**Background**

A rental firm hires cleaning machines to parks, campuses and business yards. Its clients can't find people for daily sweeping, so it wants a driverless sweeper that works outdoors among the public. Units change sites weekly by van. They are handled by people who don't know them, and they will be run into kerbs and posts.

**Goals**

- Clear leaves, grit and small litter from at least 3,500 m² of open paving an hour, right up to kerbs and walls, without a visible dust plume.
- Work for six hours on a charge, and recharge unattended in under 4 h.
- Carry 50 kg of sweepings, and at least 50 L level. One person empties it without lifting more than 25 kg at a time.
- Yard staff replace worn cleaning parts with hand tools.
- Sale price about €32,000.

**Constraints**

- 200 machines a year, with at most €60,000 of tooling in all.
- Pass a gate 1,350 mm wide. For the van, at most 1,800 mm long, 1,350 mm high and 350 kg empty.
- Climb a 12% ramp with a full load, and cross a sharp step of 20 mm.
- Travel no faster than 4 km/h. Stop before reaching a person in its path, and give way if it does touch something at creeping speed. Emergency stop to ISO 13850.
- Use 48 V, like the firm's chargers, which give 35 A.
- Work in rain, dust and sun from 0 to 40 °C; stored down to −15 °C.
- The maker is a sheet-metal machine builder. It has no press tools, and final assembly has hand tools and a hoist only.

---

**What the work asks**

1. **Width.** At 1 m/s, 3,500 m²/h needs 0.97 m of clean path. I take about 1.19 m, which leaves 0.2 m for overlap and still passes the gate.
2. **Energy.** A 48 V, 100 Ah battery holds 4.8 kWh. Over six hours that is 800 W on average, for everything.
3. **Loads.** I expect 378 kg empty, so 428 kg full. On 12% the machine needs 500 N for the slope and 84 N for rolling (2%).

**Collecting litter on 800 W**

4. **Brushes, not suction.** A nozzle 600 mm wide with a 10 mm gap at 25 m/s moves 0.15 m³/s. At 3 kPa and 50% efficiency that takes 900 W, more than the whole budget. Instead, two 490 mm disc brushes sweep inward to a roller of 280 × 600 mm, which throws over its top into a rear bin. The discs stand 350 mm off centre, so their bristles reach about 137 mm past the body on each side and clean along a kerb.
5. **Roller drive.** An 800 W, 3,000 rpm motor drives through (140/50) × (132/63) = 5.9:1, so the roller turns at about 510 rpm. One belt stage would need a 293 mm pulley, larger than the roller. I use two stages and put the middle pulley on the roller arms' pivot, so lifting the roller doesn't change the belts' length.
6. **Floating brushes.** The brush arms and roller arms share one 20 mm cross shaft. Self-locking actuators lift them through slotted links, so brushes ride over bumps without moving an actuator. Screws limit the roller's fall.
7. **Dust.** A 150 W fan draws air from the bin through a 4 m² pleated filter. An unbalanced motor shakes the cake back into the bin.

**Three wheels, one of them driven**

8. **Layout.** Two driven rear wheels and a castor would grip better under a full bin, but need two geared motors and drives. One steered hub motor in front should cost less even with rear brakes, which is to be costed, and three wheels stand on uneven paving without suspension. The price is grip on slippery ramps. To help, the battery sits 350 mm behind the steering axis on a 935 mm wheelbase, which puts 63% of its weight on the driven wheel.
9. **Steering stem.** A 1.3 kN side force at the floor acts 315 mm below the lower bearing's shoulder. On the 35 mm C45 stem that gives about 100 MPa, against a yield of about 300 MPa. The shoulder is drawn sharp, though: it needs a radius, and its fatigue strength is to be worked out. Two opposed 30207 taper bearings carry it, and a locknut sets them.

**What each axis needs and gets**

| Axis | Need | Rated |
|---|---|---|
| Traction | 584 N × 0.127 m = 74 N m | 85 N m, peak 190 |
| Steering, standing | 0.8 × 1,650 N × 0.082 m / 4 = 27 N m | 60 N m through 125:1 |
| Roller | 150 N × 0.5 × 0.14 m = 10.5 N m in heavy leaves | 14 N m |
| Side brush | 40 N × 0.5 × 0.22 m = 4.4 N m | 7 N m |
| Roller lift, raised | 20 kg at 190 mm = 37 N m | 1,000 N × 70 mm = 70 N m |
| Brush lift | 9 kg at 286 mm = 25 N m | 1,000 N × 140 mm = 140 N m |

The bristle loads and lifted masses are estimates.

**Surviving kerbs, posts and people**

10. **Brushes that give.** Each brush motor turns on an upright pin 30 mm outboard of the brush and 82 mm behind it. A push from the side or from ahead swings the brush in by up to 30° against a spring. After 5° a switch stops the robot. A rigid arm would pass the blow to the cross shaft.
11. **Stopping.** Lidars and ultrasonic sensors watch 0.6 m ahead at full speed, for a planned stop in 0.3 m. Near obstacles the robot creeps at 0.25 m/s. Behind the nose wall lies a safety edge that trips after 5 mm and gives 30 mm more.
12. **Emergency stop.** A two-channel safety controller takes the torque off the drives, opens two contactors in series and lets the wheel brake close.

**A bin that one person can empty**

13. **Rolling, not tipping.** A powered tipper adds cost and mass. This bin rolls out on four small wheels. Pushed home, it climbs 10° ramps on cam followers, which lift it 20 mm into its seals. At 78 kg full, that takes 78 × 9.81 × tan 10° = 135 N plus friction and the squeeze of the seals, chiefly the 20 mm mouth seal. Whether one person can push that is to be worked out from the foam's stiffness.
14. **Three liners.** One liner with a third of the load weighs about 19 kg.

**Shells within the tooling money**

15. **Rotational moulding.** Injection tools for three shells this large would pass €60,000 many times over. Folded steel shells would dent and rust. I use HDPE, 5 mm thick, from simple moulds that also allow the hood's tuck under its lowest crease. A router cuts the openings.
16. **Heat.** Slots for 40 K would let a hood fitted at 20 °C reach only 60 °C, which a black one may pass in full sun. They are made for 60 K, in which HDPE grows by about 0.9%, or 9 mm at the rearmost body screws; slots for 40 K would be 3 mm short there. All the waist screws stand in slots that point at one still point.

**Making, at 200 a year**

- Chassis, fork, arms, boxes and belt guards: S235 sheet, laser cut, folded, MIG welded and powder coated. The deck is 6 mm and the side plates are 8 mm. No press tools.
- Bin: 304 stainless against wet litter. Its liners are aluminium, for lifting.
- Shafts and gears: C45, turned, with the gears hobbed. Wheel hubs, pulleys and spacers: free-cutting steel, zinc plated. Hubs to be welded are S235.
- Sensor pods, exhaust duct, vent cups and slide blocks: printed PA12, as their numbers don't pay for moulds.
- Bought: motors, actuators, wheels, brushes, bearings, belts, filter, battery, sensors and drives.

**Cables**

- The electrical box stands on two hoops over the battery. Leads leave through foam seals, and those that go below pass the deck in grommets.
- The hub motor's lead coils round the steering housing, which takes up ±90° of steering.
- The rear cover's leads pass the filter box in one loom under the deck, so the box lifts off without them.

**Assembly and service**

1. Weld and coat the chassis; fit its seals and cam followers.
2. Fit the steering head, stem, gears, servo and fork, then the hub motor.
3. Lower the roller motor through the deck; fit the rear wheels.
4. Thread the cross shaft through the plates and brush arms. Add the right roller arm, belts and guard, then the roller from the left.
5. Fit the actuators, bin, battery tray, electrical box and lidar mast.
6. Lower the body over the frame. Fit the filter box, hatches and hood, then the battery and rear cover. The side brushes go on last.

For a new roller brush, the left hatch opens, one star knob frees the outer arm and three free the baffle behind it. A side brush hangs on three bolts. The battery slides back and out to the right, under the electrical box.

**Check against the brief**

- 3,500 m²/h: met on open ground; 1.19 m × 1 m/s = 4,280 m²/h before overlap.
- Kerb edges, dust plume: to be tested.
- Six hours: missed in heavy leaves, otherwise to be tested. In heavy leaves the roller and side brushes take 10.5 × 53 + 2 × 4.4 × 10.5 = 650 W at their shafts, and the fan 150 W more. That is the whole budget before the robot moves, so six hours can hold only in lighter litter. Question to the buyer: must heavy leaves last all six hours? A larger battery adds mass and charging time.
- Recharge: time met on paper at the tail contacts; 100 Ah / 35 A = 2.9 h of the 4 h allowed. What current the battery takes at 0 °C is to be confirmed. The charging socket is rated for only 20 A and must give way to one for at least 35 A, with a lead to match. Unattended docking: to be tested.
- Bin: 50 kg is the design load; 56 L level with the sill, met. A liner weighs 19 kg with an even load, met; with more than 45% of the load in one liner it passes 25 kg, so the spread is to be tested.
- Hand tools for cleaning parts: met; star knobs free the roller and the filter box, and a spanner the side brushes.
- Final assembly with hand tools and a hoist: not shown. Bearings and bushes are press fits, so they must be pressed in beforehand or drawn in with screws.
- Size: about 1,200 wide, 1,600 long and 1,200 mm high, met against 1,350, 1,800 and 1,350 mm.
- 350 kg: missed. The estimate is 378 kg, to be weighed. These 28 kg and the weight of the added brakes, front bars, tail edge and safety scanner must come off the chassis and the rest of the steelwork, whose strength is then to be worked out again.
- 12% ramp: torque met with the brushes raised, at 74 of 85 N m. A roller sweeping heavy leaves drags with 75 N more, which makes 84 N m, so sweeping uphill is to be tested. The front tyre needs a friction of about 0.4 with a full bin, so wet ramps are to be tested. The only brake acts on that tyre, so a stopped machine could slide into people. Both rear wheels need spring-applied brakes with a hand release, for pushing the robot; whether they fit inside the wheels is to be checked. With all three wheels locked, holding takes 0.12.
- 20 mm step: missed from a standing start, square on, with a full bin. Pulling both rear wheels up takes 2.6 kN × 0.64 = 1.7 kN, and the hub motor's peak gives 190 / 0.127 = 1.5 kN, of which the tyre can grip about 1.3 kN. With a run-up: to be tested. The computer's routes must therefore cross steps 15° off square. One rear wheel then meets the step 762 × sin 15° = 197 mm before the other and is up after 68 mm, so only one climbs at a time: 1.3 kN × 0.64 = 0.83 kN. To climb, the driven wheel itself needs a friction of 0.64; a wet step is to be tested. The clearance is there: the bin's wheels hang 20 mm over the floor, and the bin can ride up 7 mm more.
- 4 km/h: met at 3.6 km/h.
- Stopping for people, ISO 13850: to be tested. The lidars aren't specified as safety-rated; the safety controller's protective field needs a scanner that is. Giving way: missed at the tail and well inboard on the brush guards, otherwise to be tested. A low post that meets a brush guard well inboard doesn't release the brush; only the sensors guard against that. A sprung bar ahead of each guard, at its height, must trip the safety controller and rise with the brush, whose bristles would strike a fixed one; whether leaves pass under it is to be tested. The tail needs a safety edge too, as it backs on to the charger. The bin must carry the edge's middle, and docking must not press it.
- 48 V: met.
- Weather: to be tested. Storage at −15 °C cools the shells by 35 K, which the slots allow; the battery's storage limit is to be confirmed. The slots let a hood fitted at 20 °C reach 80 °C; whether a black one stays below that in full sun is to be tested.
- Price and tooling: not costed. The rotational moulds, folded sheet and single driven wheel serve them.

**Open points**

The model that follows has none of these changes yet.

- Hold up its release: front bars, tail edge, rear brakes, safety scanner, charging socket, stem radius, lighter steelwork and the buyer's answer.

design.py (build123d, millimetres) builds the pieces and their assembly, and ends with product, the parts list, where each made piece names the folder of its shop programs. Part 1 of 6:

FILE: design.py
"""+x is the robot's left, +y its rear; the origin lies under the steering axis."""

import math
from functools import cache

from build123d import *


BASE = (Align.CENTER, Align.CENTER, Align.MIN)
HANG = (Align.CENTER, Align.CENTER, Align.MAX)
SIDES = (1, -1)  # left, right
UP, DOWN, LEFT, RIGHT, REAR, FRONT = (0, 0, 1), (0, 0, -1), (1, 0, 0), (-1, 0, 0), (0, 1, 0), (0, -1, 0)
PITCH = {3: 0.5, 4: 0.7, 5: 0.8, 6: 1, 8: 1.25, 10: 1.5, 16: 1.5}
CORE = {3: 2.5, 4: 3.3, 5: 4.2, 6: 5, 8: 6.8, 10: 8.5, 16: 14.5}
CLEAR = {3: 3.4, 4: 4.5, 5: 5.5, 6: 6.6, 8: 9, 10: 11}
CLINCH = {4: (5.4, 7.9), 5: (6.4, 8.7)}  # a self-clinching nut's hole and body

# ---- Shells: rotational mouldings. Points are (x, y, z) on the left side, lines (y, z).
WALL, EDGE_R, BODY_R = 5, 10, 15  # the edges are round enough for an even wall
WAIST_Z, CREASE_Z, TUCK, BAND = 478, 517, 26, 4  # an upright band takes so much off the crease, round the nose
NOSE, BOW_R = [(-158, WAIST_Z), (-184, CREASE_Z), (-66, 930), (-22, 1013)], 1200
CHEEK_FRONT, CHEEK_CORNER, CHEEK_REAR = (246, -159, CREASE_Z), (330, -85, CREASE_Z), (419, 300, CREASE_Z)
CHEEK_PEAK, CHEEK_WAY, CHEEK_R = (423, 400, CREASE_Z), (-22, 50, 404), 1300
CHEEK_MID, CHEEK_TUCK_WAY, CHEEK_TUCK_R, CHEEK_SLANT = (391, 108, CREASE_Z), (24, -5, 39), 1800, 0.22
BROW, CROWN, TEMPLE, ROOF_CORNER, EAVE = (226, -45, 922), (238, 10, 1002), (341, 58, 926), (308, 292, 1066), (386, 294, 1014)
SEAM, SEAM_GAP = [(366, CREASE_Z), (326, 1020)], 4
ROOF, REAR_EAVE = [ROOF_CORNER[1:], (1120, 988)], (384, 1120, 930)
BONNET, BONNET_R = [NOSE[-1], (292, 1085)], 2400
TAIL, TAIL_CORNER = [(1296, WAIST_Z), (1322, CREASE_Z), (1226, 886), ROOF[1]], (20, 70)
RECESS_RIM = [(371, 566), (1284, 556), (1208, 858), (1124, 912), (339, 976)]
RECESS_FLOOR = [(375, 578), (1104, 574), (1036, 864), (996, 898), (345, 958)]
RECESS_DEPTH, RECESS_R = (5, 48), 8
SILL_Z, SHOULDER_Z, BUMPER_Z = 110, 452, 270
BODY_X, BODY_LEAN, SHOULDER_IN = 446, 2, 44
BODY_FRONT, FRONT_R, CORNER_R, FLANK_R, FLANK_Y = -230, 1300, 100, 1050, 300
BODY_TAIL = [(1181, SILL_Z), (1382, 292), (1342, SHOULDER_Z), (1300, WAIST_Z)]
ARCH_Y, ARCH_FOOT_R = (-60, 372), 76
GROOVE_Z, GROOVE_DEPTH, GROOVE_R = 310, 10, 12
BULGE_Z, BULGE_R, BULGE_FOOT_R, BULGE_X = 156, 174, 222, 458

FLANGE_X, FLANGE_END, HEM = 356, 1262, 17  # the flanges that the router leaves
WAIST_WINDOW = [(190, -120), (285, -40), (345, 200), (FLANGE_X, 330)]
SEAM_WINDOW = [(FLANGE_X, 440), (FLANGE_X, 600), (335, 985), (285, 1030)]  # x, z
SEAM_SEAL, SEAM_CLIP = (12, 6), 2
WINDOW_R, BELLY_END, BIN_PORT = 12, 1345, [(325, 200), (325, 440), (312, 461)]
HOOD_SCREWS = [(side * x, y) for side in SIDES for x, y in ((130, -134), (296, -48), (346, 120))]
BODY_SCREWS = [(side * 371, y) for side in SIDES for y in (740, 1200)]
LIMITER_D, LIMITER_HEAD, HOOD_LIMITER_D, HOOD_LIMITER_HEAD = 9, (16, 1.5), 12, (22, 2)
STILL_POINT, GROWTH = (0, 260), 0.009  # the shells slide on the steel, away from this point or toward it, by this share in 60 K of heat or frost

# ---- Panels, hatches, lights and sensors
PANEL_T, PANEL_GAP, NOTCH_Z, NOTCH_DEPTH, VENT_W, VENT_Y = 2, 6, (640, 915), 26, 22, 15
VENT_STUD_Z, REAR_STUDS, STUD_HOLE_D, VENT_CUP = (622, 935), [(1050, 610), (985, 862)], 11, (28, 2.5)  # the holes let the cover grow under the panels
VENT_PORT, VENT_PORTS = (56, 14), 3  # in each side of a vent's cup
HATCH_Y, HATCH_TOP, HATCH_T, HATCH_GAP, HATCH_OPENS = (285, 666), 366, 2.5, 3, 165
HINGE_Y, HINGE_Z, HINGE_LENGTH, KNUCKLE_R, HINGE_REACH = 659, (154, 312), 38, 4, 30
LATCH_Y, LATCH_Z, LATCH_D, LATCH_GRIP, LATCH_REACH, CAM_T, CAM_LENGTH, CAM_SQUARE = 320, 264, 20, 18, 5, 3, 44, 8
POST_Y, POST_T, POST_SCREW_Y, POST_SCREW_Z = 677, 4, 660, (195, 272)
STRIKER_X, STRIKER_Y, STRIKER_T, STRIKER_H, BUFFER_Y, BUFFER_H = 423.1, (222, 251.5, 299), 3, 112, 292, 13
HATCH_SWITCH, SWITCH_RISE, SWITCH_EARS = (36, 12, 8), 37, 13
EDGE_Z, EDGE_H, EDGE_INSET, EDGE_END, EDGE_PLATE_T, EDGE_PLATE_INSET, EDGE_PLATE_BACK = 340, 30, (21, 71), -30, 4, (63, 88), 35  # the nose gives by 8 and presses a safety edge, which trips after 5 and gives 30 more
STRIKER_SCREWS = [(233, LATCH_Z + z) for z in (-36, 36)]
LENS_WAY, LENS_Z, LENS_HEIGHT, LENS_ENDS, LENS_SLANT, LENS_PROUD = 42, 420.5, 27, (-41, 355), 6.5, 1.5
LENS_SLOT, LENS_DEPTH, LENS_WALL, LENS_BARB = (360, 17), 9, 1.6, 0.5
SONAR_D, SONAR_FRONT, SONAR_CORNER, SONAR_SIDE, SONAR_REAR = 24, (177, 371), (-113, 371), ((263, 406), (851, 406)), (370, 400)
DOME_Z, DOME_D, DOME_SINK, POD_D, POD_FACE, POD_BACK, POD_HOLE_D, POD_SCREW_R, POD_SCREW_ANGLES = 546, 74, 10, 104, -182, -114, 84, 48, (30, 90, 150)
CAMERA_Z, CAMERA_D, CAMERA_HOLE_D, CAMERA_FACE, CAMERA_POD = (648, 700), 18, 20, -158, (44, 108)
CHEEK_CAMERA, DRAIN, DRAIN_D = (293, 573), (495, 488), 5  # y, z
MAST_Y, HEIGHT, CAP_D, CAP_T, CAP_HUB, LIDAR_D, LIDAR_Z, LIDAR_H = 237, 1200, 190, 4, (104, 14), 92, 1105, 87
LIDAR_BASE, LIDAR_SEAM = 26, (6, 1.5)
PEDESTAL_D, PEDESTAL_PCD, LIDAR_PCD, LIDAR_CABLE_Y = 100, 82, 50, 22
PLINTH_TOP, PLINTH_Y, PLINTH_FOOT, PLINTH_HEAD = 1096, 232, (170, 176), (134, 146)
PLINTH_DEPTH, PLINTH_WALL, PLINTH_COLLAR = 52, 3, 14
ANTENNA_Y, ANTENNA_D, ANTENNA_H, ANTENNA_STUD = (469, 1062), 150, 60, 16
STOP_Z, STOP_D, CONTACT_Z, CONTACT_D, CONTACT_STUD, LUG_T, LUG_BARREL = 935, 22, 338, 44, 10, 2, (17, 22)
COVER_HINGE_X, COVER_HINGE_W, COVER_KNUCKLE, COVER_LEAF_T, COVER_LEAF_HOLE, COVER_OPENS = 347, 60, 6, 3, (18, 20), 55
CONTROLS = {"Stop button": 0, "Key switch": -70, "Start button": 70, "Sounder": 140, "Charging socket": -210}  # across the tail
COVER_LATCH, COVER_LATCH_REACH, COVER_SHIFT, BODY_SHIFT = (358, 590), 130, 25, 12  # the cover goes on this far behind its place, and the body this far ahead
STRUT_X, STRUT_FOOT_Y, STRUT_HEAD_Z, STRUT_RISE, STRUT_T, STRUT_SCREW, STRUT_TUBE = 332, 1090, 800, 27, 6, (22, 40), 214

# ---- Chassis
DECK_T, DECK_TOP, DECK_INSET, DECK_END = 6, WAIST_Z - WALL, 66, 1290
DECK_Z = DECK_TOP - DECK_T
PLATE_IN, PLATE_T, PLATE_LOW = 308, 8, 75
PLATE_OUT = PLATE_IN + PLATE_T
TUBE, TUBE_WALL, TUBE_Y, TUBE_LOW = 30, 3, 228, 185
RIB_X, RIB_T = 150, 6
DOUBLER_T, DOUBLER_Y, MOTOR_WINDOW, MOTOR_WINDOW_Y = 8, (-110, 150), (400, 220), 380
DOUBLER_Z = DECK_Z - DOUBLER_T
CHAMBER_T, CHAMBER_Y, CHAMBER_KNEE, CHAMBER_TOP, THROAT_Y, BULKHEAD_Y = 3, 254, 145, 353, (500, 600), 672
LIP_LENGTH, LIP_LEAN = 48, 27  # under its knee the front wall leans back, and the flap trails from it
MOUTH_W, MOUTH_Z = 524, (300, 435)  # the bin holds 56 L level with the sill, and 100 L heaped
GROMMET_D, CABLE_BUSH_D, FORK_BUSH_D = 25, 12, 20
HUB_WAY, LOOM_WAYS, MOTOR_WAY = (0, 178), [(336, 800), (336, 1235)], (-336, 800)  # where leads pass the deck
SIDE_WAYS = {side: [(side * x, y) for x, y in ((235, 120), (235, 60), (336, 840))] for side in SIDES}
GROMMETS = [HUB_WAY, MOTOR_WAY, *LOOM_WAYS, *SIDE_WAYS[1], *SIDE_WAYS[-1]]

# ---- Wheels and steering
WHEEL_D, WHEEL_W, RIM_D = 254, 82, 140
AXLE_Z, WHEELBASE, TRACK = WHEEL_D / 2, 935, 762
STUB_FLANGE, STUB_PCD, HUB_X, HUB_LENGTH, HUB_FLANGE, WHEEL_PCD = (100, 12), 74, 345, 60, (33, 10), 94
FORK_IN, LEG_T, CROWN_Z, CROWN_T, CROWN_Y, FORK_RIB = 50, 10, 269, 12, (-48, 66), (52, 6, 22)
AXLE_D, AXLE_FLATS, AXLE_SHOULDER, STEM_PCD, STEM_PILOT = 20, 14, 30, 76, (45, 4)
TORQUE_ARM, TORQUE_T, TORQUE_EYE = 50, 8, (44, 22)
AXLE_END, COIL_R = FORK_IN + LEG_T + 15, 84  # the hub motor's lead coils round the steering housing
STEM_D, STEM_FLANGE, CONE_SEAT, STEM_THREAD_Z, STEM_TOP, ENCODER_BORE = 35, (100, 12), 20, (500, 514), 552, 30
HOUSING_Z, HOUSING_D, HOUSING_FLANGE, HOUSING_PCD, LOWER_RACE_Z = 303, 90, (130, 12), 110, 315
MODULE, GEAR_TEETH, PINION_TEETH, BACKLASH, GEAR_Z, GEAR_W, GEAR_HUB = 2, 100, 20, 0.1, 484, 16, (50, 30)
PINION_Y, PINION_W, PINION_HUB, SERVO_SHAFT, SERVO_PCD = MODULE * (GEAR_TEETH + PINION_TEETH) / 2, 18, (30, 14), 14, 52
STEER_RANGE, STEER_STOP_R, STEER_STOP = 90, 80, 105
BRIDGE_T, BRIDGE_TOP, BRIDGE_X, BRIDGE_FOOT, BRIDGE_Y, BRIDGE_END_T, ENCODER_EARS = 4, 523, 112, 148, (-108, 160), 2, 47
BRIDGE_SCREWS = [(x, y) for x in (-134, 134) for y in (-80, 130)]

# ---- Side brushes and the roller, which swing on one cross shaft
PIVOT_Y, PIVOT_Z, SHAFT_D, SHAFT_END_D = 330, 290, 20, 17
BUSH_D, BUSH_FIT, BUSH_LENGTH, BUSH_FLANGE = 25, 0.06, 10, (34, 5.5)
BRUSH_X, BRUSH_Y, BRUSH_D, GUARD_D, GUARD_H, GUARD_T, GUARD_TOP = 350, 44, 490, 264, 22, 1.5, 165
BRUSH_HUB, BRUSH_PCD, BRUSH_SHAFT, BRUSH_LIFT, BRUSH_DROP = (142, 28), 110, 14, 11.5, 3
SEAT_Z, SEAT_T, GUSSET_T, GEARHEAD, GEARHEAD_PCD = 199, 6, 4, (60, 59), 70
GUARD_BORE, HUB_THREAD, COLLAR = 40, 18, (36, 14)
BAR_X, BAR_T, BAR_H, BAR_HUB_X, BAR_HUB_D = 290, 10, 40, (266, 300), 38
BAR_PIN, BAR_ANCHOR, BAR_FOOT = (190, 216), (190, 439), (150, 205)  # with the brush lifted, the actuator is shut and stands on its limit switch
KNUCKLE, KNUCKLE_RING, KNUCKLE_LUG_T, SWING_IN, HUB_PLAY = (380, 126), 25.5, 12, 30, 0.5  # this upright pin stands outboard of the brush, so that a push from the side or from ahead swings the brush in
HEEL_Y, BRUSH_SWITCH, BRUSH_SWITCH_GAP = (162, 190), (319, 161), 2  # the seat's heel leaves the switch after 5 degrees
SEAT_PEG, LUG_PEG, PEG_D, PEG_H, PEG_GROOVE = (383, 166), (315, 197), 8, 24, (5, 3)
SPRING_D, SPRING_WIRE, SPRING_COILS, SPRING_FREE = 28, 2.8, 9, 55  # free inside its hooks; hooked round the pegs' necks, it pulls the brush out again with 110 to 200 N
EYE_D, EYE_W, SLEEVE_D, SHORT_COLLAR, LONG_COLLAR, ACTUATOR_SHUT, ACTUATOR_STROKE = 12, 20, 18, 10, 28, 150, 50
LINK_T, LINK_W, LINK_REACH, BLOCK, FLOAT = 4, 30, 44, 18, 22  # an arm's block hangs in the far end of its links' slots, and floats up from there
ROLLER_Y, ROLLER_D, ROLLER_LENGTH, ROLLER_SHAFT, ROLLER_END_D, ROLLER_LIFT, ROLLER_DROP, DRIVE_PIN_X = 480, 280, 600, 25, 20, 18.4, 16, 292
ROLLER_Z = ROLLER_D / 2
ARM_X, ARM_T, ARM_W, ARM_PIN, ARM_HUB, ARM_TAIL = 322, 12, 48, (110, -26), (32, 28), (70, 30)
ARM_EYE, ARM_ANCHOR, ARM_KNOB, LOBE_D = (357, 357), (150, 425), (42, -100), 28  # the lift lever's pin, and the radius and angle of its knob
STAR_KNOBS = {6: (25, 16, 12), 8: (32, 20, 25)}  # thread: diameter, height, length of the stud
SLIDE_W, SLIDE_T, IDLER_REACH, TAKE_UP = 34, 12, 48, (-6, 10)  # the idler takes 36 out of a belt of 772, which without it passes both rims
ARM_OUT, ARM_LENGTH = ARM_X + ARM_T, math.hypot(ROLLER_Y - PIVOT_Y, PIVOT_Z - ROLLER_Z)
ARM_DROOP = math.degrees(math.atan2(PIVOT_Z - ROLLER_Z, ROLLER_Y - PIVOT_Y))
CARRIER_D, CARRIER_PCD, CARRIER_FLANGE = 80, 66, 8
STOP_Y, STOP_LUG_Z, STOP_LUG = 278, 335, (26, 30, 10)
PULLEY_X, PULLEY_W, MOTOR_PULLEY, JACK_LARGE, JACK_SMALL, ROLLER_PULLEY = 354, 20, 50, 140, 63, 132  # SPZ datum diameters
GROOVE_TOP, GROOVE_ROOT, GROOVE_W, GROOVE_ANGLE, BELT_H = 2, 9, 9.7, 36, 8  # SPZ groove to ISO 4183
MOTOR_Y, MOTOR_Z, MOTOR_PLATE_T, MOTOR_HUB, MOTOR_NOTCH = 440, 410, 6, (30, 17), (382, 494, 350)
MOTOR_PIVOT, MOTOR_CLAMP, MOTOR_SWING, MOTOR_JACK_Y = (528, 350), (400, 335), (-6.5, 4.5), 428  # the first belt's centres close by 12 and open by 8
MOTOR_FRAME, MOTOR_SQUARE, MOTOR_PILOT, MOTOR_SHAFT = 86, 69.6, 73, 14  # NEMA 34
BELT_GUARD_Y, BELT_GUARD_Z, BELT_GUARD_X, BELT_GUARD_T, GUARD_SOLE = (300, 640), (74, 360), 407, 2, 66
GUARD_WALL, CASE_X, CASE_R, CASE_ENDS, CHEEK_ENDS = [(256, 240), (284, 72), (346, 72)], (325, 403), 78, (118, 30), (50, 30)
GUARD_TONGUE = [(356, 74), (384, 44), (536, 44), (564, 74)]  # hides the open side of the belt's case
GUARD_POST, GUARD_POSTS = (16, 4), [(312, 205), (622, 250), (562, 335)]
PORT_R, BAFFLE_R, BAFFLE_T, BAFFLE_SCREW_R, BAFFLE_SCREW_ANGLES = 146, 168, 4, 157, (15, 75, 180)
SKIRT_T, SKIRT_Y, SKIRT_Z, STRIP_T, STRIP_H, SKIRT_SCREW_Z, SKIRT_PITCH, FLAP_W, FLAP_PITCH = 4, (294, 646), (6, 102), 3, 20, 86, 63, 608, 140
SKIRT_R, SKIRT_WEAR, SKIRT_BAR_T, SKIRT_CORNER = 4, 8, 6, (30, 56)  # a side skirt's front edge follows the flap
SKIRT_NOTCH = [(410, 102), (420, 87), (443, 87), (466, 102)]  # the shaft of a worn roller comes down into it
FRONT_FLAP_T, FRONT_FLAP_ENDS, FRONT_SCREW_LINE, FINGERS, FINGER_SLIT = 3, (-153, -18), -34, 12, 2  # along the lip from the knee; litter lifts the fingers one by one, and they turn thrown stones upward

# ---- Bin, filter, battery and electrics
BIN_X, BIN_T, BIN_Y, BIN_Z, BIN_CHAMFER, BIN_RETURN = 286, 2, (689, 1298), (92, 457), 140, 35
RUNNER, RUNNER_TIP, BIN_TRAVEL, HANDLE, HANDLE_Z = (17, 5), (5, 40), 640, (240, 48, 10), 370
# Outside, the bin rolls on four wheels. Pushed home, it runs up two pairs of ramps on cam followers, which lift it level by 20 into its seals.
CAM_D, CAM_W, CAM_STUD, CAM_THREAD, CAM_BORE, CAM_BOSS, FRONT_CAM, REAR_CAM = 26, 12, (10, 23), 12, 10.05, (24, 14), (740, 230), (1220, 330)  # KR26
RAMP, RAMP_LAND, RAMP_RUN, RAMP_ANGLE = (17, 6), 50, 260, 10
PLUNGER, PLUNGER_THREAD, PLUNGER_PIN, PLUNGER_LUG = (1335, 292), 16, (8, 12), (52, 40, 8)
BIN_SWITCH, BIN_SWITCH_GAP, SWITCH_D, SWITCH_LENGTH = (705, 385), 4, {"Bin switch": 18, "Brush switch": 12}, {"Bin switch": 50, "Brush switch": 60}  # it looks at the bin's side, so that a bump can lift the bin 7 further into its seals
KEEPER, KEEPER_PLAY, BIN_PLAY = (35, 12), 1, 2.5
BIN_WHEELS_AT, BIN_WHEEL_Z, BIN_WHEEL_D, BIN_WHEEL_W, BIN_WHEEL_BORE, BIN_LUG_T = [(200, 740), (155, 1130)], 45, 50, 24, 12, 3
BIN_RIB = (54, 15)  # a channel under the floor over each pair of wheels
LINERS, LINER_W, LINER_T, LINER_PLAY, LINER_Y, LINER_TOP, GRIP, HAND_SLOT = 3, 176, 1.5, 2, 696, 450, (16, 975, 428), (110, 30, 410)  # they hold 100 L together; one weighs 19 kg with its share of the load
SEAL_W, TOP_SEAL_T, TOP_SEAL_Y, MOUTH_SEAL_T, FOAM_T, FOAM_SEATED = 20, 14, 1278, 20, 6, 4
FILTER_Y, FILTER, FILTER_LAND, FILTER_SEAL, FILTER_BOX_T, FILTER_FLANGE, FILTER_ROOF = 1020, (486, 346, 100), 28, (12, 8), 2, 45, (195, 660)
FILTER_SCREWS = [(x, FILTER_Y + y) for x in (-278, 278) for y in (-120, 120)]
FRAME_T, FRAME_RIB, BOBBIN, BOBBINS = 3, 16, (20, 20), [(x, y) for x in (-226, 226) for y in (-150, 150)]
SHAKER_FEET, SHAKER_BRIDGE, SHAKER_AXIS, SHAKER_LEAD = (56, 60), (43, 14, 2), 27, (150, -60)
FAN_INLET, FAN_PCD, FAN_OUTLET, FAN_H, DUCT_WALL, DUCT_EARS = 110, 270, (140, 24, 112), 80, 3, [(-122, 158), (-14, 158)]
BATTERY_Y, BATTERY, BATTERY_GRIP, TRAY_T, TRAY_LIP, TRAY_EAR, STRAP_Y, STRAP_W, PAD_X = 350, (480, 300, 220), (110, 30, 20), 3, 50, (26, 30), 400, 50, 205
TRAY_SCREWS, STRAP_SCREW_X, CHOCK_FOOT, CHOCK_SCREWS = [(side * 251, y) for side in SIDES for y in (300, 470)], 272, 40, [(side * 200, 526) for side in SIDES]
BATTERY_WAY = [[0, 180, 0], [0, 0, 14], [-700, 0, 0]]  # without its strap and chock it slides back, and out to the right between the box's hoops
TERMINALS, POST_H, FUSE_H, POST_COLLAR, BOOT_H = [(150, 124), (-150, 124)], 20, 10, (62, 30, 6), 35  # plus and minus, on the battery's back
FUSE_BORE, INSULATOR = 10.5, (18, 2)  # the insulator's flange
HOOP, HOOP_WALL, HOOP_R, HOOP_X, FOOT, FOOT_SCREW = 25, 2, 75, 286, (36, 84, 6), 31
MAST_HOOP_TOP, MAST_PLATE, BOX_HOOP_Y = 1015, (130, 110, 6), (330, 750)
RUNNER_LENGTH, PEDESTAL_H = DECK_END - BULKHEAD_Y - CHAMBER_T, LIDAR_Z - MAST_HOOP_TOP - MAST_PLATE[2]
BOX_X, BOX_Y, BOX_Z, BOX_H, BOX_T, BOX_FLANGE, BOX_SLOT, BOX_SLOT_Z, LID_SCREW_X = 250, (315, 765), 765, 130, 2, 22, (400, 22), 865, 200
GASKET_W, GASKET_T, GASKET_SEATED, CABLE_SEAL = 24, 3, 2, (420, 42, 4)
BOARD, BOARD_R, BOARD_AT, STANDOFF_H, ISOLATOR_AT = (150, 100, 1.6), 3, (130, 625), 10, (725, 825)
# A fan blows filtered air from the right vent through the box, and a chute leads it out under the deck.
COOLER_AT, COOLER, COOLER_BORE, COOLER_SQUARE = (430, 826), (92, 38), 88, 82.5
CHUTE_AT, CHUTE_X, CHUTE, CHUTE_WALL, CHUTE_R = (480, 815), 332, (40, 120), 2, 3
CHUTE_LENGTH, NECK_LENGTH = CHUTE_AT[1] - DECK_TOP - 1, CHUTE_X - BOX_X
BOARD_HOLE_D, BOARD_HOLES = 3.2, [(x, y) for x in (-70, 0, 70) for y in (-45, 45)]
UNITS = {  # place on the box's floor, size, grams, what is bought
    "Traction drive": ((-150, 375), (140, 90, 50), 800, "brushless servo drive 48 V 25 A, 60 A peak, CAN, safe torque off, with brake output"),
    "Steering drive": ((10, 375), (110, 80, 35), 350, "servo drive 48 V 10 A, 20 A peak, CAN, safe torque off, second encoder input"),
    "Brush drive": ((160, 375), (110, 80, 35), 350, "two-channel brushless drive 48 V 2 x 8 A, CAN, safe torque off, current sensing"),
    "Roller drive": ((-150, 490), (140, 90, 50), 800, "brushless drive 48 V 25 A, 60 A peak, CAN, safe torque off"),
    "Computer": ((100, 490), (190, 130, 60), 1900, "fanless navigation computer 12 V 40 W, Ethernet, CAN, four camera inputs, four outputs"),
    "Power converter": ((-175, 580), (90, 60, 32), 450, "DC/DC converter 48 V to 24 V 15 A, fused"),
    "Logic converter": ((-50, 580), (90, 60, 32), 450, "DC/DC converter 48 V to 12 V 10 A, fused"),
    "Safety relay": ((-175, 665), (90, 45, 60), 220, "two-channel safety controller 24 V with monitored reset and contactor feedback, for a stop button, five guard switches, a protective field and an 8.2 kOhm edge"),
    "Receiver": ((-50, 665), (70, 55, 25), 180, "two-antenna RTK satellite receiver with inertial unit 12 V 3 W"),
    "Contactor": ((-100, 730), (55, 45, 65), 430, "DC contactor 48 V 150 A, breaks 1 kA, coil 24 V, with mirror contact, precharge and coil diode"),
    "Fuse box": ((18, 730), (120, 55, 35), 380, "fuse box 58 V: main fuse 80 A, seven branch fuses 7.5 to 40 A, and a minus bar"),
    "Router": ((150, 725), (80, 55, 25), 200, "cellular router 12 V 5 W"),
}
UNIT_EAR, PLUG_H, CONTACTORS = 7, 9, (0, -90)  # two in series, side by side
FRONT_LEADS = {  # the cables that leave the box's front, from right to left, and their diameters
    "right camera": 4, "right sonars": 4, "right light": 4, "right hatch": 4, "hub motor": 12, "right brush": 7, "right knuckle": 4, "right lift": 5, "safety edge": 4, "servo": 8, "lower camera": 4, "roof lidar": 6,
    "upper camera": 4, "dome lidar": 6, "encoder": 5, "roller lift": 5, "left lift": 5, "left knuckle": 4, "left brush": 7, "left hatch": 4, "left light": 4, "left sonars": 4, "left camera": 4}
REAR_LEADS = {"roller motor": 12, "bin switch": 4, "battery minus": 10, "battery data": 5, "fan data": 4, "fan": 6, "shaker": 5, "battery plus": 10,
              "rear antenna": 5, "front antenna": 5, "cellular": 5, "Stop button": 5, "Start button": 4, "Sounder": 4}
LANES = {name: (k - (len(leads) - 1) / 2) * pitch for leads, pitch in ((FRONT_LEADS, 17), (REAR_LEADS, 26)) for k, name in enumerate(leads)}
PLUGS = {  # the controller's sockets, on its board
    "supply": (-55, 38), "safety": (-35, 38), "CAN": (-15, 38), "shaker": (20, 38), "lights": (48, 38), "right lift": (-50, -40), "left lift": (-20, -40), "roller lift": (20, -40), "sonars": (50, -40)}

# ---- Standard parts: standard, thread or size, length
BEARINGS = {6205: (25, 52, 15, 33.6), 6204: (20, 47, 14, 28.6), 6003: (17, 35, 10, 22.8), "idler": (10, 60, 16, 16.4)}  # bore, outside, width, inner ring
SEAT_FIT, SLIP_FIT, SOFT_FIT = 0.02, 0.03, 0.03  # a ring's interference in its seat, and its play where it must slide; a rubber sleeve's interference, as a share of its diameter
TAPER_BEARING = (STEM_D, 72, 18.25)  # 30207
KEYS = {14: (5, 5, 3), 17: (5, 5, 3), 20: (6, 6, 3.5), 35: (10, 8, 5)}  # DIN 6885: width, height, depth in the shaft
GEAR_KEY, ARM_KEY, PULLEY_KEY = 20, 25, 16
FASTENERS = {  # what has neither a self-locking nut nor a wedge-lock washer goes into its metal thread with thread-locker
    "Axle bolt": ("ISO7380", 10, 20), "Axle end screw": ("ISO4762", 10, 20), "Wheel bolt": ("ISO4762", 8, 20), "Housing screw": ("ISO4762", 8, 25),
    "Steering stop": ("ISO4762", 8, 16), "Fork bolt": ("ISO4762", 10, 25), "Axle nut": ("ISO4035", AXLE_D), "Torque screw": ("ISO7380", 8, 20),
    "Pinion set screw": ("ISO4026", 6, 8), "Servo screw": ("ISO7380", 5, 12), "Bridge screw": ("ISO4762", 6, 10), "Encoder screw": ("ISO4762", 4, 6), "Encoder set screw": ("ISO4026", 3, 8),
    "Collar set screw": ("ISO4026", 6, 8), "Gearhead screw": ("ISO4762", 5, 65), "Hub set screw": ("ISO4026", 8, 16), "Brush bolt": ("ISO4017", 8, 35), "Brush washer": ("ISO7089", 8),
    "Link screw": ("ISO7380", 8, 30), "Link nut": ("ISO7040", 8), "Rod pin": ("ISO4762", 8, 40), "Anchor pin": ("ISO4762", 8, 60), "Strut pin": ("ISO4762", 8, 50), "Strut nut": ("ISO7040", 8), "Pin washer": ("ISO7089", 8),
    "Shaft end screw": ("ISO4017", 8, 16), "Carrier screw": ("ISO4762", 6, 20), "Baffle screw": ("ISO7380", 6, 10), "Drive pin": ("ISO2338", 8, 50),
    "Stop screw": ("ISO4017", 10, 50), "Stop nut": ("ISO4032", 10), "Motor screw": ("ISO4017", 6, 16), "Motor clamp screw": ("ISO4017", 8, 55), "Motor washer": ("ISO7089", 8), "Motor end screw": ("ISO4762", 5, 12),
    "Idler bolt": ("ISO4762", 10, 35), "Slide screw": ("ISO4762", 8, 25), "Slide washer": ("ISO7089", 8), "Guard screw": ("ISO4762", 6, 100),
    "Skirt screw": ("ISO7380", 5, 16), "Flap screw": ("ISO7380", 5, 12), "Flap nut": ("CLINCH", 5), "Plunger nut": ("ISO4035", PLUNGER_THREAD), "Brush switch nut": ("ISO4035", SWITCH_D["Brush switch"]),
    "Bin axle": ("ISO4017", 8, 45), "Bin axle nut": ("ISO7040", 8), "Cam nut": ("ISO4035", CAM_STUD[0]), "Bobbin stud": ("STUD", 6, 10), "Bobbin screw": ("ISO7380", 6, 8), "Fan screw": ("ISO7380", 5, 12), "Shaker screw": ("ISO4762", 5, 16), "Fan nut": ("ISO7040", 5),
    "Tray screw": ("ISO7380", 6, 10), "Strap screw": ("ISO7380", 6, 10), "Foot screw": ("ISO4762", 6, 12), "Unit screw": ("ISO7380", 4, 8), "Lid screw": ("ISO7380", 4, 10), "Box nut": ("CLINCH", 4), "Board screw": ("ISO7045", 3, 6),
    "Lidar screw": ("ISO4762", 4, 16), "Pedestal screw": ("ISO4762", 6, 16), "Cap set screw": ("ISO4026", 4, 6), "Pod screw": ("TAPPING", 4.2, 13), "Dome screw": ("ISO7045", 3, 8),
    "Hood screw": ("ISO7380", 6, 16), "Body screw": ("ISO7380", 6, 12), "Post screw": ("ISO7380", 6, 12), "Striker screw": ("ISO7380", 6, 10), "Panel stud": ("STUD", 5, 20), "Panel nut": ("ISO7040", 5),
    "Hinge screw": ("ISO7380", 5, 20), "Hinge nut": ("ISO7040", 5), "Strut foot screw": ("ISO7380", 6, 12), "Cam screw": ("ISO7380", 5, 10), "Cam washer": ("ISO7089", 5),
    "Plus screw": ("ISO4017", 8, 30), "Plus washer": ("ISO7089", 8), "Minus screw": ("ISO4017", 8, 16), "Cooler screw": ("ISO4762", 4, 45), "Switch screw": ("ISO7380", 4, 8),
    "Antenna nut": ("ISO4035", 16), "Contact nut": ("ISO4032", 10), "Lug nut": ("ISO4035", 10), "Latch nut": ("ISO4035", 20), "Standoff": ("STANDOFF", 3, STANDOFF_H),
}


# ================================================================ places and sketches that many pieces use

def put(x, y, z, way=UP, across=None):
    """A place whose z points this way."""
    return Plane((x, y, z), x_dir=across or (LEFT if abs(way[0]) < 0.5 else UP), z_dir=way).location


def out(side, x, y, z, way=1):
    """A place on one side, whose z points out of the robot (or into it) and whose x points up."""
    return put(side * x, y, z, (side * way, 0, 0))


def upright(side, x, thickness):
    """The place of a plate that is sketched in the side view, with its inner face x from the middle."""
    return Plane.YZ.offset(x if side > 0 else -x - thickness).location


def level(side, z, thickness):
    """The place of a plate that is sketched from above for the left side; on the right it lies overturned."""
    return Location((0, 0, z if side > 0 else z + thickness), (0, 90 - 90 * side, 0))


def crosswise(y):
    """The place of a plate that is sketched in the view from the front, with its rear face at y."""
    return Plane.XZ.offset(-y).location


def up(z):
    return Pos(0, 0, z)


def overturned(z):
    return Location((0, 0, z), (180, 0, 0))


def circle_of(diameter, count, start=0):
    return [(diameter / 2 * math.cos(a), diameter / 2 * math.sin(a)) for a in (math.radians(start + 360 * k / count) for k in range(count))]


def polar(radius, angle, centre=(0, 0)):
    return centre[0] + radius * math.cos(math.radians(angle)), centre[1] + radius * math.sin(math.radians(angle))


def corners_of(length, width):
    return [(x * length / 2, y * width / 2) for x in SIDES for y in SIDES]


def both_sides(half):
    return [*half, *[(-x, y) for x, y in reversed(half)]]


def outline(points, radius=0, plane=Plane.XY):
    """A polygon with rounded corners."""
    with BuildSketch(plane) as sketch:
        Polygon(*points, align=None)
        if radius:
            fillet(sketch.vertices(), radius)
    return sketch.sketch


def folded(middle, thickness, plane):
    """The section of a sheet that is bent along this middle line, with an inside radius of one thickness."""
    points = [Vector(p) for p in middle]
    lefts = [Vector(a.Y - b.Y, b.X - a.X).normalized() for a, b in zip(points, points[1:])]
    mitres = [lefts[0], *[(a + b) / (1 + a.dot(b)) for a, b in zip(lefts, lefts[1:])], lefts[-1]]
    faces = {side: [p + m * side * thickness / 2 for p, m in zip(points, mitres)] for side in SIDES}
    with BuildSketch(plane) as sketch:
        Polygon(*[(p.X, p.Y) for p in faces[1] + faces[-1][::-1]], align=None)
        for side in SIDES:
            for corner, before, after in zip(faces[side][1:], lefts, lefts[1:]):
                fillet(sketch.vertices().sort_by_distance(corner)[0], thickness if side * before.cross(after).Z > 0 else 2 * thickness)
    return sketch.sketch


def hat(half, foot, height, thickness, plane=Plane.XZ):
    """A top-hat section that stands on its two feet; half is measured to the middle of a leg."""
    return folded(both_sides([(foot, thickness / 2), (half, thickness / 2), (half, height - thickness / 2)]), thickness, plane)


def flange(start, end, depth, thickness):
    """Bent up from the edge of a sheet that lies on the left of the way from start to end."""
    way = Vector(end) - Vector(start)
    section = folded([(-thickness, thickness / 2), (1.5 * thickness, thickness / 2), (1.5 * thickness, depth)], thickness, Plane(end, x_dir=way.cross(Vector(UP)), z_dir=-way))
    return Solid.extrude(section.face(), -way)


def stepped(outside, bore=(), start=0, edge=0.5):
    """Half the section of a turned piece along z, from (diameter, length) steps, with a lead-in chamfer on each corner."""
    def chain(steps):
        z, points = start, []
        for diameter, length in steps:
            points += [Vector(diameter / 2, z), Vector(diameter / 2, z := z + length)]
        return points
    ring = chain(outside) + chain(bore or [(0, sum(length for _, length in outside))])[::-1]
    points = []
    for before, corner, after in zip(ring[-1:] + ring, ring, ring[1:] + ring):
        a, b = before - corner, after - corner
        cut = edge and corner.X > 0 and b.cross(a).Z > 0 and min(a.length, b.length) > 2.2 * edge
        points += [corner + a.normalized() * edge, corner + b.normalized() * edge] if cut else [corner]
    return outline([(p.X, p.Y) for p in points], plane=Plane.XZ)


def tapped_hole(size, depth):
    """A blind thread, with three pitches of core hole under it."""
    Hole(size / 2, depth)
    Hole(CORE[size] / 2, depth + 3 * PITCH[size])


def holes(diameter, places):
    """Round holes in the sketch that is being drawn."""
    with Locations(*places):
        Circle(diameter / 2, mode=Mode.SUBTRACT)


def keyway(shaft):
    """A hub's keyway toward +x, as a sketch."""
    width, height, depth = KEYS[shaft]
    return outline([(0, -width / 2), (reach := shaft / 2 - depth + height + 0.3, -width / 2), (reach, width / 2), (0, width / 2)])


def key_face(shaft, length, z):
    """The floor of a keyseat toward +x, round its middle at z."""
    width, _, depth = KEYS[shaft]
    with BuildSketch(Plane((shaft / 2 - depth, 0, z), x_dir=UP, z_dir=LEFT)) as sketch:
        SlotOverall(length, width)
    return sketch.sketch


def tooth_ring(teeth, bore):
    """Involute teeth of 20 degrees; a tooth points along +x."""
    pitch, angle = MODULE * teeth / 2, math.radians(20)
    base, root, tip = pitch * math.cos(angle), pitch - 1.25 * MODULE, pitch + MODULE

    def half(radius):
        roll = math.acos(min(base / radius, 1))
        return (math.pi * MODULE / 2 - BACKLASH) / (2 * pitch) + math.tan(angle) - angle - math.tan(roll) + roll

    def at(radius, turn):
        return radius * math.cos(turn), radius * math.sin(turn)

    radii = [max(base, root) + (tip - max(base, root)) * k / 4 for k in range(5)]
    edges = []
    for turn in (2 * math.pi * k / teeth for k in range(teeth)):
        for side in SIDES:
            edges.append(Edge.make_spline([at(r, turn + side * half(r)) for r in radii]))
            if base > root:
                edges.append(Edge.make_line(at(root, turn + side * half(root)), at(base, turn + side * half(base))))
        edges.append(Edge.make_three_point_arc(at(tip, turn - half(tip)), at(tip, turn), at(tip, turn + half(tip))))
        edges.append(Edge.make_three_point_arc(at(root, turn + half(root)), at(root, turn + math.pi / teeth), at(root, turn + 2 * math.pi / teeth - half(root))))
    return Face(Wire.combine(edges)[0], [Wire.make_circle(bore / 2)])


def vee(datum, middle):
    """The section of an SPZ groove."""
    top, root = datum / 2 + GROOVE_TOP, datum / 2 - GROOVE_ROOT
    half = [(r, GROOVE_W / 2 - (top - r) * math.tan(math.radians(GROOVE_ANGLE / 2))) for r in (root, top + 1)]
    return outline([*[(r, middle - w) for r, w in half], *[(r, middle + w) for r, w in reversed(half)]], plane=Plane.XZ)


# ================================================================ standard parts

HEADS = {  # diameter (across flats for a hexagon), height, key
    "ISO4762": {4: (7, 4, 3), 5: (8.5, 5, 4), 6: (10, 6, 5), 8: (13, 8, 6), 10: (16, 10, 8)},
    "ISO7380": {4: (7.6, 2.2, 2.5), 5: (9.5, 2.75, 3), 6: (10.5, 3.3, 4), 8: (14, 4.4, 5), 10: (17.5, 5.5, 6)},
    "ISO7045": {3: (5.6, 2.4, 2)}, "TAPPING": {4.2: (8, 3.5, 3)}, "ISO4017": {6: (10, 4, 0), 8: (13, 5.3, 0), 10: (16, 6.4, 0)},
}
NUTS = {"ISO4032": {10: (16, 8.4)}, "ISO4035": {10: (16, 5), 12: (18, 6), 16: (24, 8), 20: (30, 10)}, "panel nut": {18: (24, 4), 22: (28, 5)}, "ISO7040": {5: (8, 6.2), 8: (13, 9.2)}}
WASHERS = {5: (5.3, 10, 1), 8: (8.4, 16, 1.6)}
LOCK_WASHER, AXLE_WASHER, WIDE_WASHER = (13.5, 8.7, 2.5), (30.7, 21.4, 3), (15, 5.3, 2)  # outside, bore, thickness
END_WASHERS = {5: (5.3, 22, 2), 8: (8.4, 28, 2), 10: (10.5, 32, 3)}


@cache
def make_standard(standard, size, length=0):
    with BuildPart() as part:
        if standard in NUTS:
            with BuildSketch():
                RegularPolygon(NUTS[standard][size][0] / 2, 6, major_radius=False)
                holes(size, [(0, 0)])
            extrude(amount=NUTS[standard][size][1])
        elif standard == "ISO7089":
            bore, outside, thickness = WASHERS[size]
            revolve(stepped([(outside, thickness)], [(bore, thickness)], edge=0), Axis.Z)
        elif standard == "CLINCH":
            revolve(stepped([(CLINCH[size][0], 0.9), (CLINCH[size][1], 2)], [(size, 2.9)], start=-0.9, edge=0), Axis.Z)
        elif standard == "STANDOFF":
            revolve(stepped([(4.2, length)], [(size, length)], edge=0), Axis.Z)
        elif standard in ("ISO2338", "STUD"):
            Cylinder(size / 2, length, align=BASE)
        else:
            Cylinder(size / 2, length, align=HANG)
            diameter, height, key = HEADS[standard][size] if standard in HEADS else (0, 0, size / 2)
            if standard == "ISO4017":
                with BuildSketch():
                    RegularPolygon(diameter / 2, 6, major_radius=False)
                extrude(amount=height)
            elif standard == "ISO4762":
                Cylinder(diameter / 2, height, align=BASE)
            elif diameter:
                revolve(outline([(0, 0), (diameter / 2, 0), (diameter / 2, 0.15 * height), (0.42 * diameter, 0.6 * height), (0.25 * diameter, height), (0, height)], plane=Plane.XZ), Axis.Z)
            if key:
                with BuildSketch(Plane.XY.offset(height)):
                    RegularPolygon(key / 2, 6, major_radius=False)
                extrude(amount=-0.4 * size, mode=Mode.SUBTRACT)
    return part.part


def std(name):
    return make_standard(*FASTENERS[name])


@cache
def make_ring(outside, bore, length, edge=0.5):
    with BuildPart() as ring:
        revolve(stepped([(outside, length)], [(bore, length)], edge=edge), Axis.Z)
    return ring.part


def ball_track(number, play=0):
    _, outside, width, middle = BEARINGS[number]
    return [(middle + play, land := (width - width // 3 - play) / 2), ((middle + outside) // 2 + play, width - 2 * land), (middle + play, land)]


@cache
def make_inner_ring(number):
    bore, _, width, _ = BEARINGS[number]
    with BuildPart() as ring:
        revolve(stepped(ball_track(number), [(bore, width)]), Axis.Z)
    return ring.part


@cache
def make_outer_ring(number):
    _, outside, width, _ = BEARINGS[number]
    with BuildPart() as ring:
        revolve(stepped([(outside, width)], ball_track(number, 0.1)), Axis.Z)
    return ring.part


@cache
def make_taper_ring(cup):
    """A 30207 bearing's cone with its rollers, whose back stands on z = 0, or its cup."""
    bore, outside, width = TAPER_BEARING
    race = [(33, 3.25), (29.5, 17)]
    section = [(race[0][0] + 0.05, 3.25), (outside / 2, 3.25), (outside / 2, width - 1), (outside / 2 - 1, width), (race[1][0] + 0.05, width), (race[1][0] + 0.05, 17)] if cup else [
        (bore / 2 + 1, 0), (26, 0), *race, (bore / 2, 17), (bore / 2, 1)]
    with BuildPart() as ring:
        revolve(outline(section, plane=Plane.XZ), Axis.Z)
    return ring.part


def make_end_washer(size):
    bore, outside, thickness = END_WASHERS[size]
    return make_ring(outside, bore, thickness, 0)


@cache
def make_key(shaft, length):
    with BuildPart() as key:
        extrude(key_face(shaft, length, 0), KEYS[shaft][1])
    return key.part


@cache
def make_grommet():
    with BuildPart() as grommet:
        revolve(stepped([(GROMMET_D + 6, 2), (GROMMET_D, DECK_T), (GROMMET_D + 6, 2)], [(GROMMET_D - 5, DECK_T + 4)], start=-2), Axis.Z)
    return grommet.part


@cache
def make_star_knob(size):
    """With its stud; it bears on z = 0."""
    diameter, height, stud = STAR_KNOBS[size]
    with BuildPart() as knob:
        revolve(stepped([(size, stud), (2 * size, height / 2), (diameter, height / 2)], start=-stud), Axis.Z)
        with PolarLocations(0.6 * diameter, 6):
            Cylinder(0.2 * diameter, height, align=BASE, mode=Mode.SUBTRACT)
    return knob.part


def make_cable_bush(hole, plate, bore):
    with BuildPart() as bush:
        revolve(stepped([(hole * (1 + SOFT_FIT), plate), (hole + 4, 2)], [(bore, plate + 2)]), Axis.Z)
    return bush.part


@cache
def make_short_limiter():
    """Takes a screw's pull through a shell's wall; its head stands on z = 0."""
    with BuildPart() as limiter:
        revolve(stepped([(LIMITER_D - 0.2, WALL), LIMITER_HEAD], [(6.4, WALL + LIMITER_HEAD[1])], start=-WALL, edge=0.3), Axis.Z)
    return limiter.part


@cache
def make_long_limiter():
    """A nut through two walls. It is tight across the hood's slot, which keeps it while its screw goes in from below."""
    with BuildPart() as limiter:
        revolve(stepped([(HOOD_LIMITER_D + 0.08, 2 * WALL), HOOD_LIMITER_HEAD], start=-2 * WALL), Axis.Z)
        Hole(3)
    return limiter.part


# ================================================================ shells

def facet(a, b, c):
    """The plane through three corners, facing out of the robot."""
    normal = (Vector(b) - Vector(a)).cross(Vector(c) - Vector(a)).normalized()
    return Plane(a, z_dir=normal if normal.dot(Vector(a) - Vector(0, 500, 600 if a[2] >= WAIST_Z else 300)) > 0 else -normal)


def across(a, b):
    """The plane through a line of the side view."""
    return facet((0, *a), (0, *b), (100, *a))


def other_side(plane):
    return Plane((-plane.origin.X, plane.origin.Y, plane.origin.Z), x_dir=(plane.x_dir.X, -plane.x_dir.Y, -plane.x_dir.Z), z_dir=(-plane.z_dir.X, plane.z_dir.Y, plane.z_dir.Z))


def tuck(a, b):
    """The band that tucks in under a stretch of the lowest crease."""
    out = (Vector(b) - Vector(a)).cross(Vector(0, 0, 1)).normalized()
    return facet(a, b, tuple(Vector(a) - out * TUCK - Vector(0, 0, CREASE_Z - WAIST_Z)))


def faceted(part, planes, radius=EDGE_R):
    """The sharp core of a shell: what lies one edge radius inside these planes, on both sides of the robot."""
    for plane in planes:
        for face in (plane, other_side(plane)) if abs(plane.z_dir.X) > 1e-6 else (plane,):
            part = part.split(face.offset(-radius), Keep.BOTTOM)
    return part


def bowed(through, way, inward, radius):
    """What lies one edge radius inside a bowed face, whose crest runs this way through a point."""
    way = Vector(way).normalized()
    inward = (Vector(inward) - way * way.dot(Vector(inward))).normalized()
    return Solid.make_cylinder(radius - EDGE_R, 4000, Plane(Vector(through) + inward * radius - way * 2000, x_dir=inward, z_dir=way))


def grown(core, inset, radius=EDGE_R):
    """A core with its rounded skin: the shell as its mould has it, or the room inside a wall."""
    return offset(core, radius - inset, mode=Mode.PRIVATE)


def on_plane(plane, y, z):
    """The point of a side face at y, z."""
    o, n = plane.origin, plane.z_dir
    return Vector(o.X - (n.Y * (y - o.Y) + n.Z * (z - o.Z)) / n.X, y, z)


SIDE = facet(CHEEK_REAR, EAVE, (CHEEK_REAR[0], 1000, CREASE_Z))
SIDE_TUCK = tuck(CHEEK_REAR, (CHEEK_REAR[0], 1000, CREASE_Z))
WAIST = Plane((0, 0, WAIST_Z), z_dir=(0, 0, -1))
ROOF_FACE = across(*ROOF)
ROOF_EDGE = facet(ROOF_CORNER, EAVE, REAR_EAVE)
SEAM_FACE = across(*SEAM)
PANEL_SEAT = facet(*[tuple(on_plane(SIDE, *RECESS_FLOOR[k]) - Vector(deep, 0, 0)) for k, deep in ((0, RECESS_DEPTH[0]), (1, RECESS_DEPTH[1]), (4, RECESS_DEPTH[0]))])


@cache
def hood_body(inset=0):
    core = faceted(Solid.make_box(1000, 1000, 800, Plane((-500, -300, 400))), [
        WAIST, Plane(SEAM_FACE.origin, z_dir=-SEAM_FACE.z_dir).offset(-SEAM_GAP / 2), SIDE, SIDE_TUCK, ROOF_FACE, ROOF_EDGE,
        facet(CHEEK_FRONT, CHEEK_CORNER, TEMPLE), facet(BROW, TEMPLE, CROWN), facet(CROWN, TEMPLE, EAVE), tuck(CHEEK_FRONT, CHEEK_CORNER),
        facet(CHEEK_FRONT, CHEEK_CORNER, (*CHEEK_CORNER[:2], WAIST_Z)).offset(-BAND)])
    for (low, high), radius in [*[(band, BOW_R) for band in zip(NOSE, NOSE[1:])], ([(NOSE[1][0] + BAND, z) for z in (WAIST_Z, CREASE_Z)], BOW_R), (BONNET, BONNET_R)]:  # the bowed bands of the nose and the top
        core &= bowed((0, *low), (0, high[0] - low[0], high[1] - low[1]), (0, 1, -1), radius)
    for side in SIDES:  # the curved cheeks and their tucks
        for (x, y, z), (u, v, w), inward, radius in ((CHEEK_PEAK, CHEEK_WAY, (-side, 0, 0), CHEEK_R), (CHEEK_MID, CHEEK_TUCK_WAY, (-side, CHEEK_SLANT, 0), CHEEK_TUCK_R)):
            core &= bowed((side * x, y, z), (side * u, v, w), inward, radius)
    return grown(core, inset)

@cache
def cover_body(inset=0):
    low, high = (on_plane(SIDE, *point) for point in TAIL[1:3])
    corner = facet(tuple(low - Vector(0, TAIL_CORNER[1], 0)), *[point - Vector(TAIL_CORNER[0], 0, 0) for point in (low, high)])
    core = faceted(Solid.make_box(1000, 1200, 800, Plane((-500, 250, 400))), [WAIST, SEAM_FACE.offset(-SEAM_GAP / 2), SIDE, SIDE_TUCK, ROOF_FACE, ROOF_EDGE, corner, *[across(*line) for line in zip(TAIL, TAIL[1:])]])
    floor = [on_plane(PANEL_SEAT, *p) for p in RECESS_FLOOR]
    rim = [on_plane(SIDE, *p) for p in RECESS_RIM]
    scoop = Solid.make_box(300, 1200, 700, Plane((250, 250, 400))).split(PANEL_SEAT.offset(RECESS_R), Keep.TOP)
    for k in range(1, len(floor)):  # the recess runs out at the seam
        slope = Plane(floor[k], z_dir=(floor[k - 1] - floor[k]).cross((rim[k] + rim[k - 1]) / 2 - floor[k]))
        slope = slope if slope.to_local_coords(Vector(420, 700, 750)).Z > 0 else Plane(slope.origin, z_dir=-slope.z_dir)
        scoop = scoop.split(slope.offset(RECESS_R), Keep.TOP)
    scoop = offset(scoop, RECESS_R + EDGE_R, mode=Mode.PRIVATE)
    return grown(core - scoop - scoop.mirror(Plane.YZ), inset)


def body_plan(inset, z, back=0):
    """The lower body's outline from above, at height z: a bowed front, two corners, two flanks and straight sides."""
    front, flank = Vector(0, BODY_FRONT + FRONT_R), Vector(BODY_X - FLANK_R, FLANK_Y)
    a, b, span = FRONT_R - CORNER_R, FLANK_R - CORNER_R, (flank - front).length
    way, run = (flank - front) / span, (a * a - b * b + span * span) / (2 * span)
    corner = front + way * run + Vector(-way.Y, way.X) * math.sqrt(a * a - run * run)
    p, q = (corner + (corner - centre).normalized() * (CORNER_R - inset) for centre in (front, flank))
    with BuildSketch(Plane((0, back, z))) as plan:
        with BuildLine():
            RadiusArc((-p.X, p.Y), p, inset - FRONT_R)
            for side in SIDES:
                RadiusArc((side * p.X, p.Y), (side * q.X, q.Y), side * (inset - CORNER_R))
                RadiusArc((side * q.X, q.Y), (side * (BODY_X - inset), FLANK_Y), side * (inset - FLANK_R))
            Polyline((BODY_X - inset, FLANK_Y), (BODY_X - inset, 1500), (inset - BODY_X, 1500), (inset - BODY_X, FLANK_Y))
        make_face()
    return plan.sketch.face()


def lean(z):
    return (z - SILL_Z) * math.tan(math.radians(BODY_LEAN))


@cache
def flank(inset):
    """The leaning wall of the lower body, filled in, round the height of the lights."""
    return Solid.make_loft([body_plan(inset + lean(z), z).outer_wire() for z in (LENS_Z - LENS_HEIGHT, LENS_Z + LENS_HEIGHT)], ruled=True)


def under_arch(rise=0):
    """All that lies under the lower edge, in the side view: two arcs lead from the bumper down to the sill."""
    start, end = Vector(ARCH_Y[0], BUMPER_Z + rise), Vector(ARCH_Y[1], SILL_Z + rise)
    radii = (end - start).length ** 2 / (2 * (BUMPER_Z - SILL_Z))
    knee = end + (start - end) * (ARCH_FOOT_R - rise) / radii
    with BuildSketch() as below:
        with BuildLine():
            TangentArc(start, knee, tangent=(1, 0))
            TangentArc(end, knee, tangent=(-1, 0))
            Polyline(end, (1600, end.Y), (1600, -400), (-400, -400), (-400, start.Y), start)
        make_face()
    return below.sketch.face()


@cache
def lower_body(inset=0):
    slope = math.atan2(SHOULDER_IN, WAIST_Z - SHOULDER_Z)
    knee, top = SHOULDER_Z - BODY_R * math.tan(slope / 2), WAIST_Z - BODY_R
    below = Solid.extrude(Plane.YZ.offset(-600) * under_arch(BODY_R), (1200, 0, 0))
    core = Solid.make_loft([body_plan(BODY_R + lean(z) + step, z).outer_wire() for z, step in ((60, 0), (knee, 0), (top, (top - knee) * math.tan(slope)))], ruled=True)
    body = grown(faceted(core, [across(*line) for line in zip(BODY_TAIL, BODY_TAIL[1:])], BODY_R) - below, inset, BODY_R)
    with BuildPart() as swelling:  # over the rear wheel
        for x, radius in ((BODY_X - 14, BULGE_FOOT_R + 8), (BULGE_X, BULGE_R)):
            with BuildSketch(Plane.YZ.offset(x - BODY_R)):
                with Locations((WHEELBASE, BULGE_Z - 100)):
                    SlotCenterToCenter(200, 2 * radius - 6, rotation=90)
        loft()
    bulge = grown(swelling.part - below, inset, BODY_R)
    levels = ((BUMPER_Z + 6 - inset * 0.25, -4.5, 1), (GROOVE_Z - 5 + inset * 0.17, -3, GROOVE_DEPTH + 3 + inset * 0.15), (GROOVE_Z + 11 + inset * 0.27, -4.5, 1))  # the step over the bumper
    lip = Solid.make_loft([body_plan(inset + lean(z) + out, z, back).outer_wire() for z, out, back in levels], ruled=True)
    lip = lip.fillet(GROOVE_R + inset, [edge for edge in lip.edges() if abs(edge.center().Z - levels[1][0]) < 0.01 and edge.center().Y < 1400])
    groove = Solid.make_box(1000, 400, levels[2][0] - levels[0][0], Plane((-500, -300, levels[0][0]))) - lip
    return body + bulge + bulge.mirror(Plane.YZ) - groove


def spot(body, origin, way, across=None):
    """Where a line from outside meets a shell; z points out of it."""
    point, normal = min(body.find_intersection_points(Axis(origin, way)), key=lambda hit: (hit[0] - Vector(origin)).length)
    normal = normal if normal.dot(Vector(way)) < 0 else -normal
    across = Vector(across or (UP if abs(normal.Z) < 0.7 else REAR))
    return Plane(point, x_dir=across - normal * normal.dot(across), z_dir=normal).location


def inside(place):
    """The same spot on the inner face of the wall, with z pointing in."""
    return place * overturned(-WALL)


@cache
def sonar_spots():
    return [spot(lower_body(), origin, way) for side in SIDES for origin, way in (
        ((side * SONAR_FRONT[0], -600, SONAR_FRONT[1]), REAR), *[((side * 600, y, z), (-side, 0, 0)) for y, z in (SONAR_CORNER, *SONAR_SIDE)], ((side * SONAR_REAR[0], 1600, SONAR_REAR[1]), FRONT))]


@cache
def contact_spots():
    return [spot(lower_body(), (side * SONAR_REAR[0], 1600, CONTACT_Z), FRONT) for side in SIDES]


@cache
def cheek_camera_spots():
    return [spot(hood_body(), (side * 600, *CHEEK_CAMERA), (-side, 0, 0)) for side in SIDES]


@cache
def drain_spots():
    """Water that runs down inside the cover leaves here."""
    return [spot(cover_body(), (side * 600, *DRAIN), (-side, 0, 0)) for side in SIDES]


@cache
def pod_screw_spots():
    """The screws of the dome's pod and the cameras' pod."""
    middle = sum(CAMERA_Z) / 2
    return {"dome": [spot(hood_body(), (x, -600, DOME_Z + z), REAR) for x, z in (polar(POD_SCREW_R, angle) for angle in POD_SCREW_ANGLES)],
            "camera": [spot(hood_body(), (x, -600, middle + 4), REAR) for x in (-9, 9)]}


@cache
def roof_spots():
    """The two antennas, then the controls."""
    return [*[spot(cover_body(), (0, y, 1500), DOWN) for y in ANTENNA_Y], *[spot(cover_body(), (x, 1600, STOP_Z), FRONT) for x in CONTROLS.values()]]


def on_panel(side, y=0, z=0):
    """A place on the floor of a side recess, with z pointing out of the robot."""
    seat, point = PANEL_SEAT if side > 0 else other_side(PANEL_SEAT), on_plane(PANEL_SEAT, y, z)
    return Plane((side * point.X, y, z), z_dir=seat.z_dir).location


PANEL_PLANE = Plane(on_plane(PANEL_SEAT, *RECESS_FLOOR[0]), x_dir=Vector(UP).cross(PANEL_SEAT.z_dir), z_dir=PANEL_SEAT.z_dir)
SEAM_PLANE = Plane(SEAM_FACE.origin, x_dir=LEFT, z_dir=-SEAM_FACE.z_dir)  # looks toward the rear
LENS_PLANE = Plane((0, 0, LENS_Z), x_dir=(math.cos(math.radians(LENS_WAY)), math.sin(math.radians(LENS_WAY)), 0), z_dir=(math.sin(math.radians(LENS_WAY)), -math.cos(math.radians(LENS_WAY)), 0))
TAIL_TUCK, TAIL_SHOULDER = across(*TAIL[:2]), across(*BODY_TAIL[2:])
COVER_AXIS = TAIL_TUCK.offset(COVER_KNUCKLE).intersect(TAIL_SHOULDER.offset(COVER_KNUCKLE)).intersect(Plane.YZ)


def on_tail(x, z):
    """A place on the inner face of the cover's tail, with z pointing in and x to the left."""
    (y0, z0), (y1, z1) = TAIL[1:3]
    return Plane((x, y0 + (y1 - y0) * (z - z0) / (z1 - z0), z), x_dir=LEFT, z_dir=-across(*TAIL[1:3]).z_dir).location * up(WALL)


STRUT_SEATS = [put(0, STRUT_FOOT_Y, DECK_TOP), on_tail(0, STRUT_HEAD_Z)]
STRUT_FEET = [seat * Location((side * (STRUT_X - EYE_W / 2 - SHORT_COLLAR - STRUT_T), 0, 0), (0, 0, 90 - 90 * side)) for seat in STRUT_SEATS for side in SIDES]
STRUT_SCREWS = [foot * Pos(STRUT_SCREW[0], way * STRUT_SCREW[1]) for foot in STRUT_FEET for way in SIDES]  # four in the deck, four in the tail
DUCT_END, EXHAUST = on_tail(-sum(FAN_OUTLET[1:]) / 2, FILTER_ROOF[1] + FAN_H / 2), (FAN_OUTLET[2] - FAN_OUTLET[1] - 2 * DUCT_WALL, FAN_H - 2 * DUCT_WALL)


def on_seat(y, z):
    point = PANEL_PLANE.to_local_coords(on_plane(PANEL_SEAT, y, z))
    return point.X, point.Y


def seam_y(z):
    """The front edge of a side recess at this height."""
    (y0, z0), (y1, z1) = RECESS_FLOOR[0], RECESS_FLOOR[-1]
    return y0 + (y1 - y0) * (z - z0) / (z1 - z0)


PANEL_STUDS = [*[(seam_y(z) + VENT_Y, z) for z in VENT_STUD_Z], *REAR_STUDS]
VENT_ENDS = [(seam_y(z) + VENT_Y, z) for z in (NOTCH_Z[0] + 30, NOTCH_Z[1] - 30)]


def leaf_places(face):
    """The cover's two hinges, standing on one of the faces that they join: origin on the pin, y along the leaf."""
    near, far = TAIL[:2] if face is TAIL_TUCK else (BODY_TAIL[3], BODY_TAIL[2])
    along = Vector(0, *far) - Vector(0, *near)
    return [Plane(COVER_AXIS + Vector(side * COVER_HINGE_X, 0, 0), x_dir=along.cross(face.z_dir), z_dir=face.z_dir).location for side in SIDES]
